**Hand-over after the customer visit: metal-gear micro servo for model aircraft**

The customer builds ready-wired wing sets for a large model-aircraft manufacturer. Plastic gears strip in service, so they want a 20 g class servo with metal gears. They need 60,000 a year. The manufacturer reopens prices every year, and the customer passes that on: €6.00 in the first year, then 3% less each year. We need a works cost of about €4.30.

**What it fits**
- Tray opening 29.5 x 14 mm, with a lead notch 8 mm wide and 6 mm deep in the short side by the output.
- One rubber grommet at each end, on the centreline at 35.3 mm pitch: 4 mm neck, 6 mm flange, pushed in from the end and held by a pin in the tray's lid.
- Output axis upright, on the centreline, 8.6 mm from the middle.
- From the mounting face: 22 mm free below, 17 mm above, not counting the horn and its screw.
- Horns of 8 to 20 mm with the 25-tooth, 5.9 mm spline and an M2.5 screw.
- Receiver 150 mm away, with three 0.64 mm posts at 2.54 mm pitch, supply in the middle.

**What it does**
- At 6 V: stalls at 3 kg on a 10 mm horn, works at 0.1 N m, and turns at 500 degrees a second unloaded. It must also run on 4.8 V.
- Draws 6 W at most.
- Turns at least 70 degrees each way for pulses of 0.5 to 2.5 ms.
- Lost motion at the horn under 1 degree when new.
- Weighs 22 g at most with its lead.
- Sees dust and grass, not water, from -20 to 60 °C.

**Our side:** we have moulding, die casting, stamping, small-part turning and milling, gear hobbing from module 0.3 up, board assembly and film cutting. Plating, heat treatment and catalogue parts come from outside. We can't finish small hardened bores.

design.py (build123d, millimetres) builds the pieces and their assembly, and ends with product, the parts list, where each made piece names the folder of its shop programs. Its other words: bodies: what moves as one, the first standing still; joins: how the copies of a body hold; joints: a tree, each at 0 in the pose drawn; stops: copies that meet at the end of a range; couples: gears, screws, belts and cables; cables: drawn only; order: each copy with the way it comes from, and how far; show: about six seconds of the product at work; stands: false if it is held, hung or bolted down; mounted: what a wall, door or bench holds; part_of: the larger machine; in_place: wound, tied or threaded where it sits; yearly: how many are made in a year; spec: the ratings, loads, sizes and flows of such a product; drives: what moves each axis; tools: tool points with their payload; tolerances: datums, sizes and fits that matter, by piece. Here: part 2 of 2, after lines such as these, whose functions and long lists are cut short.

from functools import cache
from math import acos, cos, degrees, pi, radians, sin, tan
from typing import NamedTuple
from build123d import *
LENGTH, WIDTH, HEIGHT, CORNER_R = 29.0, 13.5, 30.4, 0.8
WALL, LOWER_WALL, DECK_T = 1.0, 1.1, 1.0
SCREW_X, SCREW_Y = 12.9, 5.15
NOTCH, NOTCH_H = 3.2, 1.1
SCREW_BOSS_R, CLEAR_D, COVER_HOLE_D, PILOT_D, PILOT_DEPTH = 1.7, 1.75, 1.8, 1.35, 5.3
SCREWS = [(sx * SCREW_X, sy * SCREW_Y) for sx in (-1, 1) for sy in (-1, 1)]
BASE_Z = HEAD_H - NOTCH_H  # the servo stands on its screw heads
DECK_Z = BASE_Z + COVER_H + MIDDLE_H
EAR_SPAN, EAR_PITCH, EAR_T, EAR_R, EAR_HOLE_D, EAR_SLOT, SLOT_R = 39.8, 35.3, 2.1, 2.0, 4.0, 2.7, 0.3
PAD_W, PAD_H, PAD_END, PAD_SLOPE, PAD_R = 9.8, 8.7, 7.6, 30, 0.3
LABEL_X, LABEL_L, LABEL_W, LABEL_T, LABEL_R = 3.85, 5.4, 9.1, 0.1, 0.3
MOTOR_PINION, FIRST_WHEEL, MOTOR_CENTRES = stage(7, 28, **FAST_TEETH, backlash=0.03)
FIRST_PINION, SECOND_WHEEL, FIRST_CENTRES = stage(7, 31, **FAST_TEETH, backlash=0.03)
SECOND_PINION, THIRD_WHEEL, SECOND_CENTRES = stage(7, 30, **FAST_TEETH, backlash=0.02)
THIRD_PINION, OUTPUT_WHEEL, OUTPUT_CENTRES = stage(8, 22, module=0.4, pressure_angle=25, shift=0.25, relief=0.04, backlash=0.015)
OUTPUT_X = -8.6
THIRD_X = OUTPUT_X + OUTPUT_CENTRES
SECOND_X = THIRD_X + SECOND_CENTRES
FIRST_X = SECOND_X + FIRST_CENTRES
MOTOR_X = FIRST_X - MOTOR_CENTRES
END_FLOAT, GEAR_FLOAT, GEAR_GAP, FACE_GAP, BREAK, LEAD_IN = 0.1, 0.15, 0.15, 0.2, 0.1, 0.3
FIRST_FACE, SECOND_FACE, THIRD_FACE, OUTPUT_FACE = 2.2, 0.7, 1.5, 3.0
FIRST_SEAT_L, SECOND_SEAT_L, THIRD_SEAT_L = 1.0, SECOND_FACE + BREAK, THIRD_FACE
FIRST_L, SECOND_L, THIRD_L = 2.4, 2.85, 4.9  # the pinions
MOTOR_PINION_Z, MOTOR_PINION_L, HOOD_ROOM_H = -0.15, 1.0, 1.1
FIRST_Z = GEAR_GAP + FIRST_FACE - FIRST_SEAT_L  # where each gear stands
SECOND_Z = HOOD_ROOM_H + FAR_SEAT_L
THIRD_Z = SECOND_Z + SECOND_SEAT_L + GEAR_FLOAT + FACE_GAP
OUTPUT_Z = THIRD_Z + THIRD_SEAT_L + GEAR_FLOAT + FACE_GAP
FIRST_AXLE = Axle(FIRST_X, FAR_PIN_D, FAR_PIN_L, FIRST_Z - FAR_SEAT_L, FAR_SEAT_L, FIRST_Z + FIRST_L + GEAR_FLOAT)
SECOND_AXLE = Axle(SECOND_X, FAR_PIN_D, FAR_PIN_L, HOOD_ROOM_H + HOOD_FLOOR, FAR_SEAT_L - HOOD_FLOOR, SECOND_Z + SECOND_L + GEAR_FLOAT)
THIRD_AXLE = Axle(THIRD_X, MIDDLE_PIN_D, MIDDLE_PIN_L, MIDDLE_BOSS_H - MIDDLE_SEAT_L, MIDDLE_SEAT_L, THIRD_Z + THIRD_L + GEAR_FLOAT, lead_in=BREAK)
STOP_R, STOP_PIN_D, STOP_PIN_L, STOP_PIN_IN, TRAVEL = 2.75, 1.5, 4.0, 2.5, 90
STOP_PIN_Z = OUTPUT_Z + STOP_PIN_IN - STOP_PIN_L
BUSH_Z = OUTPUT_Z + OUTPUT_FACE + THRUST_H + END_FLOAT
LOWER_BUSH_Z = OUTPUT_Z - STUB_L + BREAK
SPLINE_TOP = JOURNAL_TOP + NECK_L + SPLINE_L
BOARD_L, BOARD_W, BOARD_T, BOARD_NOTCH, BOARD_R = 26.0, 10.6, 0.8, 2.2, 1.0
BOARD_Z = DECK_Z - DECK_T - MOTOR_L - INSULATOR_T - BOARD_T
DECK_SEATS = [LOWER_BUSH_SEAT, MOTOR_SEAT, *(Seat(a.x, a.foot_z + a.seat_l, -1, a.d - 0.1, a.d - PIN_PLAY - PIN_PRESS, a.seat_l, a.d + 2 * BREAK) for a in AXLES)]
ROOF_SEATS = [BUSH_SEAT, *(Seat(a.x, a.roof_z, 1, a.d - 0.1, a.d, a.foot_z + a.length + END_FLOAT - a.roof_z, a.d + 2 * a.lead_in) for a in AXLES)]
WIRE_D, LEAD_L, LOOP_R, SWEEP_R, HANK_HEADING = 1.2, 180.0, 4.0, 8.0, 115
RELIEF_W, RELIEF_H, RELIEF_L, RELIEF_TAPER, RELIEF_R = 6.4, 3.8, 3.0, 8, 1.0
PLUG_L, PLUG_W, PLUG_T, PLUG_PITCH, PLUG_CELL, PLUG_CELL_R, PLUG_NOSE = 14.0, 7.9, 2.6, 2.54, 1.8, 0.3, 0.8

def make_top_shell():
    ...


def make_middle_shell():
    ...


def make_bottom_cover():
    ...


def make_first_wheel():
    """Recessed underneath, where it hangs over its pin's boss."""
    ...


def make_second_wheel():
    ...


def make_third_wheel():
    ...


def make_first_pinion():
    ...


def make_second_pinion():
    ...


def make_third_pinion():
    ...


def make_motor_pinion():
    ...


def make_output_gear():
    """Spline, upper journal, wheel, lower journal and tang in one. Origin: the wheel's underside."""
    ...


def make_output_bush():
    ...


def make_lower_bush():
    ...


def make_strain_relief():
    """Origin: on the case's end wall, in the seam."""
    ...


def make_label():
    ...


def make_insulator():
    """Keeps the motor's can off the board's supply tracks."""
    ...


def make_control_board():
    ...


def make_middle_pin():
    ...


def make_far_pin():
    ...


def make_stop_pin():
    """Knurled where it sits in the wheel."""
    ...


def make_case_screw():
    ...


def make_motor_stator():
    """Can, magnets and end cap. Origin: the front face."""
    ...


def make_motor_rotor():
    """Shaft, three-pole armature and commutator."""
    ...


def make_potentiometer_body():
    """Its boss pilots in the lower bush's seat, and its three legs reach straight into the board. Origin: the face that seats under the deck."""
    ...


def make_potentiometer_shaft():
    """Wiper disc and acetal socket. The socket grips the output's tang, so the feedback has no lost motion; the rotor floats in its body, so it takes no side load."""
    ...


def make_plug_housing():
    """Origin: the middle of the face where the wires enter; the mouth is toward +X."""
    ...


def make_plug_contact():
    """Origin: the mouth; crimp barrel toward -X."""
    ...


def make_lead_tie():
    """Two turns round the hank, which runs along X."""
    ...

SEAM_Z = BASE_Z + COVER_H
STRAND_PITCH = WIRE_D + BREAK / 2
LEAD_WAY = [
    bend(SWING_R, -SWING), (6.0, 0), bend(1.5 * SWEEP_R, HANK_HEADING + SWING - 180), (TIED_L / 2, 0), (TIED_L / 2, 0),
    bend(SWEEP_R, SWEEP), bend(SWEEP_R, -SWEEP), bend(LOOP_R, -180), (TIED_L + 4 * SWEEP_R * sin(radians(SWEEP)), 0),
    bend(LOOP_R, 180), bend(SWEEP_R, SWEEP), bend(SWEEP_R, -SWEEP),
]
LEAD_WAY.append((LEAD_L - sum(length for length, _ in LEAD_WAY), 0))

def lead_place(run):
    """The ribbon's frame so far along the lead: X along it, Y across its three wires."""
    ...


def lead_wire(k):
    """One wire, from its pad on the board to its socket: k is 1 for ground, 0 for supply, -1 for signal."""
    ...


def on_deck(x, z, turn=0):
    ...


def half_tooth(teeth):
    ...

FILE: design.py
if __name__ == "__main__":
    screw, far_pin, contact, plug_place = make_case_screw(), make_far_pin(), make_plug_contact(), lead_place(LEAD_L)
    tie_place = lead_place(sum(length for length, _ in LEAD_WAY[:4])) * Pos(0, 0, STRAND_PITCH)
    assembly = Compound(children=[
        on_deck(0, 0) * make_middle_shell(),  # Middle shell-1
        on_deck(0, 0) * make_top_shell(),  # Top shell-1
        Location((0, 0, BASE_Z)) * make_bottom_cover(),  # Bottom cover-1
        *[Location((x, y, BASE_Z + NOTCH_H), (180, 0, 0)) * screw for x, y in SCREWS],  # Case screw
        on_deck(LABEL_X, PAD_H) * make_label(),  # Label-1
        on_deck(OUTPUT_X, BUSH_Z) * make_output_bush(),  # Output bush-1
        on_deck(OUTPUT_X, LOWER_BUSH_Z) * make_lower_bush(),  # Lower bush-1
        on_deck(OUTPUT_X, OUTPUT_Z) * make_output_gear(),  # Output gear-1
        on_deck(OUTPUT_X - STOP_R, STOP_PIN_Z) * make_stop_pin(),  # Stop pin-1
        on_deck(THIRD_X, THIRD_AXLE.foot_z) * make_middle_pin(),  # Middle pin-1
        *[on_deck(axle.x, axle.foot_z) * far_pin for axle in (SECOND_AXLE, FIRST_AXLE)],  # Far pin
        on_deck(THIRD_X, THIRD_Z, half_tooth(THIRD_PINION)) * make_third_pinion(),  # Third pinion-1
        on_deck(THIRD_X, THIRD_Z + THIRD_SEAT_L - THIRD_FACE) * make_third_wheel(),  # Third wheel-1
        on_deck(SECOND_X, SECOND_Z) * make_second_pinion(),  # Second pinion-1
        on_deck(SECOND_X, SECOND_Z + SECOND_SEAT_L - SECOND_FACE) * make_second_wheel(),  # Second wheel-1
        on_deck(FIRST_X, FIRST_Z) * make_first_pinion(),  # First pinion-1
        on_deck(FIRST_X, FIRST_Z + FIRST_SEAT_L - FIRST_FACE) * make_first_wheel(),  # First wheel-1
        on_deck(MOTOR_X, MOTOR_PINION_Z, half_tooth(MOTOR_PINION)) * make_motor_pinion(),  # Motor pinion-1
        on_deck(MOTOR_X, -DECK_T) * make_motor_stator(),  # Motor stator-1
        on_deck(MOTOR_X, -DECK_T) * make_motor_rotor(),  # Motor rotor-1
        on_deck(OUTPUT_X, -DECK_T) * make_potentiometer_body(),  # Potentiometer body-1
        on_deck(OUTPUT_X, -DECK_T) * make_potentiometer_shaft(),  # Potentiometer shaft-1
        Location((MOTOR_X, 0, BOARD_Z + BOARD_T)) * make_insulator(),  # Insulator-1
        Location((0, 0, BOARD_Z)) * make_control_board(),  # Control board-1
        Location((-LENGTH / 2, 0, SEAM_Z)) * make_strain_relief(),  # Strain relief-1
        plug_place * make_plug_housing(),  # Plug housing-1
        *[plug_place * Pos(PLUG_L - PLUG_NOSE, k * PLUG_PITCH, 0) * contact for k in (-1, 0, 1)],  # Plug contact
        tie_place * make_lead_tie(),  # Lead tie-1
    ])

MOTOR = "brushed DC motor N20, 3-pole iron core, rare-earth magnets, knurled shaft, flat end cap, 6 V 1.08 A, 19500 rpm, 2.8 mN m at stall"
POTENTIOMETER = "servo potentiometer 9 mm, 5 kilohm linear, 270 degrees, floating rotor with a flatted socket, long legs"
PLUG = "JR servo plug, 3-way 2.54 mm, with crimp sockets, 3 A"
SHELL = {"material": "PA6-GF30", "finish": "#1c1c1e plastic"}
BRASS = {"material": "brass C360", "finish": "brass"}
STEEL = {"material": "alloy steel 42CrMo4", "finish": "steel"}  # as sold, 30 HRC; usually case-hardened, but this shop can't finish a hardened 1 mm bore
ACETAL = {"material": "acetal (POM)", "finish": "white plastic"}
CASE_SCREWS = [f"Case screw-{k}" for k in range(1, 5)]
PLUG_CONTACTS = [f"Plug contact-{k}" for k in range(1, 4)]


def hinge(name, x, z, **more):
    return {"name": name, "type": "hinge", "on": "frame", "moves": name, "at": [x, 0, DECK_Z + z], "axis": [0, 0, 1], **more}


def mesh(fast, slow, pinion_teeth, wheel_teeth, pinion_copy, wheel_copy):
    return {"follows": fast, "drive": slow, "ratio": -wheel_teeth.count / pinion_teeth.count, "between": [pinion_copy, wheel_copy]}


def from_above(*copies, travel=15):
    return {"put": list(copies), "from": [0, 0, 1], "travel": travel}


def from_below(*copies, travel=25):
    return {"put": list(copies), "from": [0, 0, -1], "travel": travel}


def jig_bored(seats):
    """Datums and bands of a shell: its seam, the output's seat."""
    points = [[round(seat.x, 2), 0, round(seat.z + seat.way * seat.depth / 2, 2)] for seat in seats]
    return {"datums": [[SCREW_X - SCREW_BOSS_R / 2, SCREW_Y + WALL, 0], points[0], points[-3]],
            "features": [{"at": point, "d": round(seat.d, 2), "size": "H7", "position": 0.04} for point, seat in zip(points, seats)]}


def compound_gear(name):
    """Once the wheel is pressed on, the reamer is passed through the pinion again"""
    return {"group": f"{name.lower()} gear", "steps": [{"put": [f"{name} wheel-1"]}, from_above(f"{name} pinion-1", travel=4)]}


product = {
    "name": "Mini analog metal-gear servo",
    "yearly": 60000,
    "part_of": "model aircraft",
    "stands": False,
    "mounted": ["Top shell-1"],
    "pieces": {
        "Top shell": {"folder": "top_shell", **SHELL},
        "Middle shell": {"folder": "middle_shell", **SHELL},
        "Bottom cover": {"folder": "bottom_cover", **SHELL},
        "Output gear": {"folder": "output_gear", **BRASS},
        "Output bush": {"folder": "output_bush", **ACETAL},
        "Lower bush": {"folder": "lower_bush", **ACETAL},
        "Third wheel": {"folder": "third_wheel", **STEEL},
        "Third pinion": {"folder": "third_pinion", **STEEL},
        "Second wheel": {"folder": "second_wheel", **BRASS},
        "Second pinion": {"folder": "second_pinion", **STEEL},
        "First wheel": {"folder": "first_wheel", **BRASS},
        "First pinion": {"folder": "first_pinion", **BRASS},
        "Motor pinion": {"folder": "motor_pinion", **BRASS},
        "Control board": {"folder": "control_board", "material": "FR4", "finish": "green plastic"},
        "Strain relief": {"folder": "strain_relief", "material": "TPE", "finish": "black rubber"},
        "Label": {"folder": "label", "material": "PET", "finish": "#333338 plastic"},
        "Insulator": {"folder": "insulator", "material": "PET", "finish": "white plastic"},
        "Case screw": {"bought": "TAPPING 1.6x23", "finish": "nickel"},
        "Middle pin": {"bought": "hardened and ground pin 1.19 x 10.25", "material": "bearing steel 100Cr6", "finish": "steel", "grams": 0.09},
        "Far pin": {"bought": "hardened and ground pin 0.99 x 6", "material": "bearing steel 100Cr6", "finish": "steel", "grams": 0.04},
        "Stop pin": {"bought": "half-knurled pin 1.5 x 4, hardened to 48 HRC", "material": "alloy steel 42CrMo4", "finish": "steel", "grams": 0.06},
        "Motor stator": {"bought": MOTOR, "material": "steel", "finish": "zinc steel", "grams": 3.6},
        "Motor rotor": {"bought": MOTOR, "material": "steel", "finish": "copper", "grams": 1.7},
        "Potentiometer body": {"bought": POTENTIOMETER, "material": "PBT-GF30", "finish": "#2a4a7a plastic", "grams": 0.5},
        "Potentiometer shaft": {"bought": POTENTIOMETER, "material": "acetal (POM)", "finish": "white plastic", "grams": 0.1},
        "Plug housing": {"bought": PLUG, "material": "PA6", "finish": "black plastic", "grams": 0.2},
        "Plug contact": {"bought": PLUG, "material": "phosphor bronze", "finish": "gold", "grams": 0.06},
        "Lead tie": {"bought": "plastic-coated twist tie", "material": "PVC", "finish": "black plastic", "grams": 0.1},
    },
    "bodies": {
        "frame": ["Middle shell-1"],
        "output": ["Output gear-1", "Stop pin-1", "Potentiometer shaft-1"],
        "third gear": ["Third pinion-1", "Third wheel-1"],
        "second gear": ["Second pinion-1", "Second wheel-1"],
        "first gear": ["First pinion-1", "First wheel-1"],
        "rotor": ["Motor rotor-1", "Motor pinion-1"],
    },
    "joins": [
        ["Potentiometer shaft-1", "Output gear-1", "press"],
        ["Stop pin-1", "Output gear-1", "press"],
        ["Third wheel-1", "Third pinion-1", "press"],
        ["Second wheel-1", "Second pinion-1", "press"],
        ["First wheel-1", "First pinion-1", "press"],
        ["Motor pinion-1", "Motor rotor-1", "press"],
        ["Output bush-1", "Top shell-1", "press"],
        *[[copy, "Middle shell-1", "press"] for copy in ("Lower bush-1", "Middle pin-1", "Far pin-1", "Far pin-2")],
        ["Motor stator-1", "Middle shell-1", "glue"],
        ["Potentiometer body-1", "Middle shell-1", "glue"],
        ["Insulator-1", "Motor stator-1", "glue"],
        ["Control board-1", "Motor stator-1", "solder"],
        ["Control board-1", "Potentiometer body-1", "solder"],
        ["Label-1", "Top shell-1", "glue"],
    ],
    "joints": [
        hinge("output", OUTPUT_X, BUSH_Z, range=[-TRAVEL, TRAVEL]),
        hinge("third gear", THIRD_X, THIRD_Z + THIRD_L / 2),
        hinge("second gear", SECOND_X, SECOND_Z + SECOND_L / 2),
        hinge("first gear", FIRST_X, FIRST_Z + FIRST_L / 2),
        hinge("rotor", MOTOR_X, -DECK_T),
    ],
    "stops": [{"joint": "output", "at": side * TRAVEL, "between": ["Stop pin-1", "Middle shell-1"]} for side in (-1, 1)],
    "couples": [
        mesh("third gear", "output", THIRD_PINION, OUTPUT_WHEEL, "Third pinion-1", "Output gear-1"),
        mesh("second gear", "third gear", SECOND_PINION, THIRD_WHEEL, "Second pinion-1", "Third wheel-1"),
        mesh("first gear", "second gear", FIRST_PINION, SECOND_WHEEL, "First pinion-1", "Second wheel-1"),
        mesh("rotor", "first gear", MOTOR_PINION, FIRST_WHEEL, "Motor pinion-1", "First wheel-1"),
    ],
    # The motor gives 2.8 mN m for each ampere over its idle 0.07 A, through 208.8:1. At a friction of 0.1 in teeth, pins and bushes, 62% of that reaches the horn.
    # At 4.8 V it draws 0.82 A: 0.27 N m, and 0.145 s for 60 degrees. At 6 V the board limits it to 0.93 A: 0.31 N m, and 0.113 s.
    # Freshly greased (75%) that is 0.38 N m, for which the gears and the stop are sized. A third of the stall torque is lasting.
    # Lost motion at the horn, from teeth and bearings: 0.9 degrees.
    "drives": [{"joint": "output", "by": ["Motor stator-1", "Motor rotor-1"], "rated": 0.1, "peak": 0.31, "speed": 500, "brake": False}],
    "tools": [{"on": "Output gear-1", "at": [OUTPUT_X, 0, DECK_Z + SPLINE_TOP], "payload_kg": 3}],  # the 3 kg are the stall load on a 10 mm horn, which is sold apart
    # Rail: 4.8 to 6 V from the receiver, 0.1 A running free and 0.93 A at stall, by the red and brown wires to J1 (26 AWG, 3 A plug). U6 makes 3.3 V of it for the loop.
    # Command: a pulse of 1.5 ms at the centre, 0.012 ms a degree, by the orange wire to J1 and the analog loop U1 to U4; without pulses the motor has no current.
    # Motor: gate driver U5 and the MOSFET bridge Q2 to Q5 (5 A), limited to 0.93 A by Q6, with the motor's two tabs soldered into the board at M1.
    # Potentiometer: across the 3.3 V, read by the comparator U1, with its three legs soldered into the board at RV1.
    # There is no brake, fan or stop button.
    "cables": [{"d": WIRE_D, "finish": f"{colour} plastic", "through": lead_wire(k)} for k, colour in ((1, "#5a2a20"), (0, "#d02020"), (-1, "#f08a20"))],
    "order": [
        {"put": ["Middle shell-1"]},
        from_below("Lower bush-1"),  # each bush is reamed to size again in its seat
        from_above("Middle pin-1", "Far pin-1", "Far pin-2"),
        from_below("Potentiometer body-1", "Potentiometer shaft-1"),
        {"group": "motor", "steps": [{"put": ["Motor stator-1", "Motor rotor-1"]}, from_above("Motor pinion-1", travel=4), from_below("Insulator-1", travel=4)]},
        from_below("@motor"),
        from_below("Control board-1", travel=5),  # with the lead already on it; it drops over pegs, legs and tabs, which are soldered from the open side
        compound_gear("First"),
        from_above("@first gear"),
        compound_gear("Second"),
        from_above("@second gear"),
        compound_gear("Third"),
        from_above("@third gear"),
        {"group": "output", "steps": [{"put": ["Output gear-1"]}, from_below("Stop pin-1", travel=10)]},
        from_above("@output"),  # midway between its stops, into the centred potentiometer; teeth, pins and journals are greased
        {"group": "top", "steps": [{"put": ["Top shell-1"]}, from_below("Output bush-1", travel=12)]},
        from_above("@top", travel=20),
        {"put": ["Strain relief-1"], "path": [[0, 0, -RELIEF_H / 2 - BREAK], [-6, 0, 0]]},  # already threaded on the lead, before that was soldered
        from_below("Bottom cover-1", travel=10),
        from_below(*CASE_SCREWS),
        from_above("Label-1", travel=5),
        {"put": ["Plug housing-1", *PLUG_CONTACTS], "from": [0, 0, 1], "travel": 10},  # comes crimped on the lead
        {"put": ["Lead tie-1"], "in_place": "wound"},
    ],
    "show": [
        {"move": {"output": 60}, "seconds": 1},
        {"move": {"output": -60}, "seconds": 1.5},
        {"move": {"output": 80}, "seconds": 1.2},
        {"move": {"output": -80}, "seconds": 1.3},
        {"move": {"output": 0}, "seconds": 1},
    ],
    "tolerances": {"Middle shell": jig_bored(DECK_SEATS), "Top shell": jig_bored(ROOF_SEATS)},
    "spec": {
        "grams": 20,
        "volts": 6,
        "watts": 6,
        "celsius": [-20, 60],
        "loads": [{"joint": "output", "newton_metres": 0.38}],
        "mates": [["Output gear-1", "M2.5"], ["Top shell-1", f"holes {EAR_PITCH}"]],
    },
}
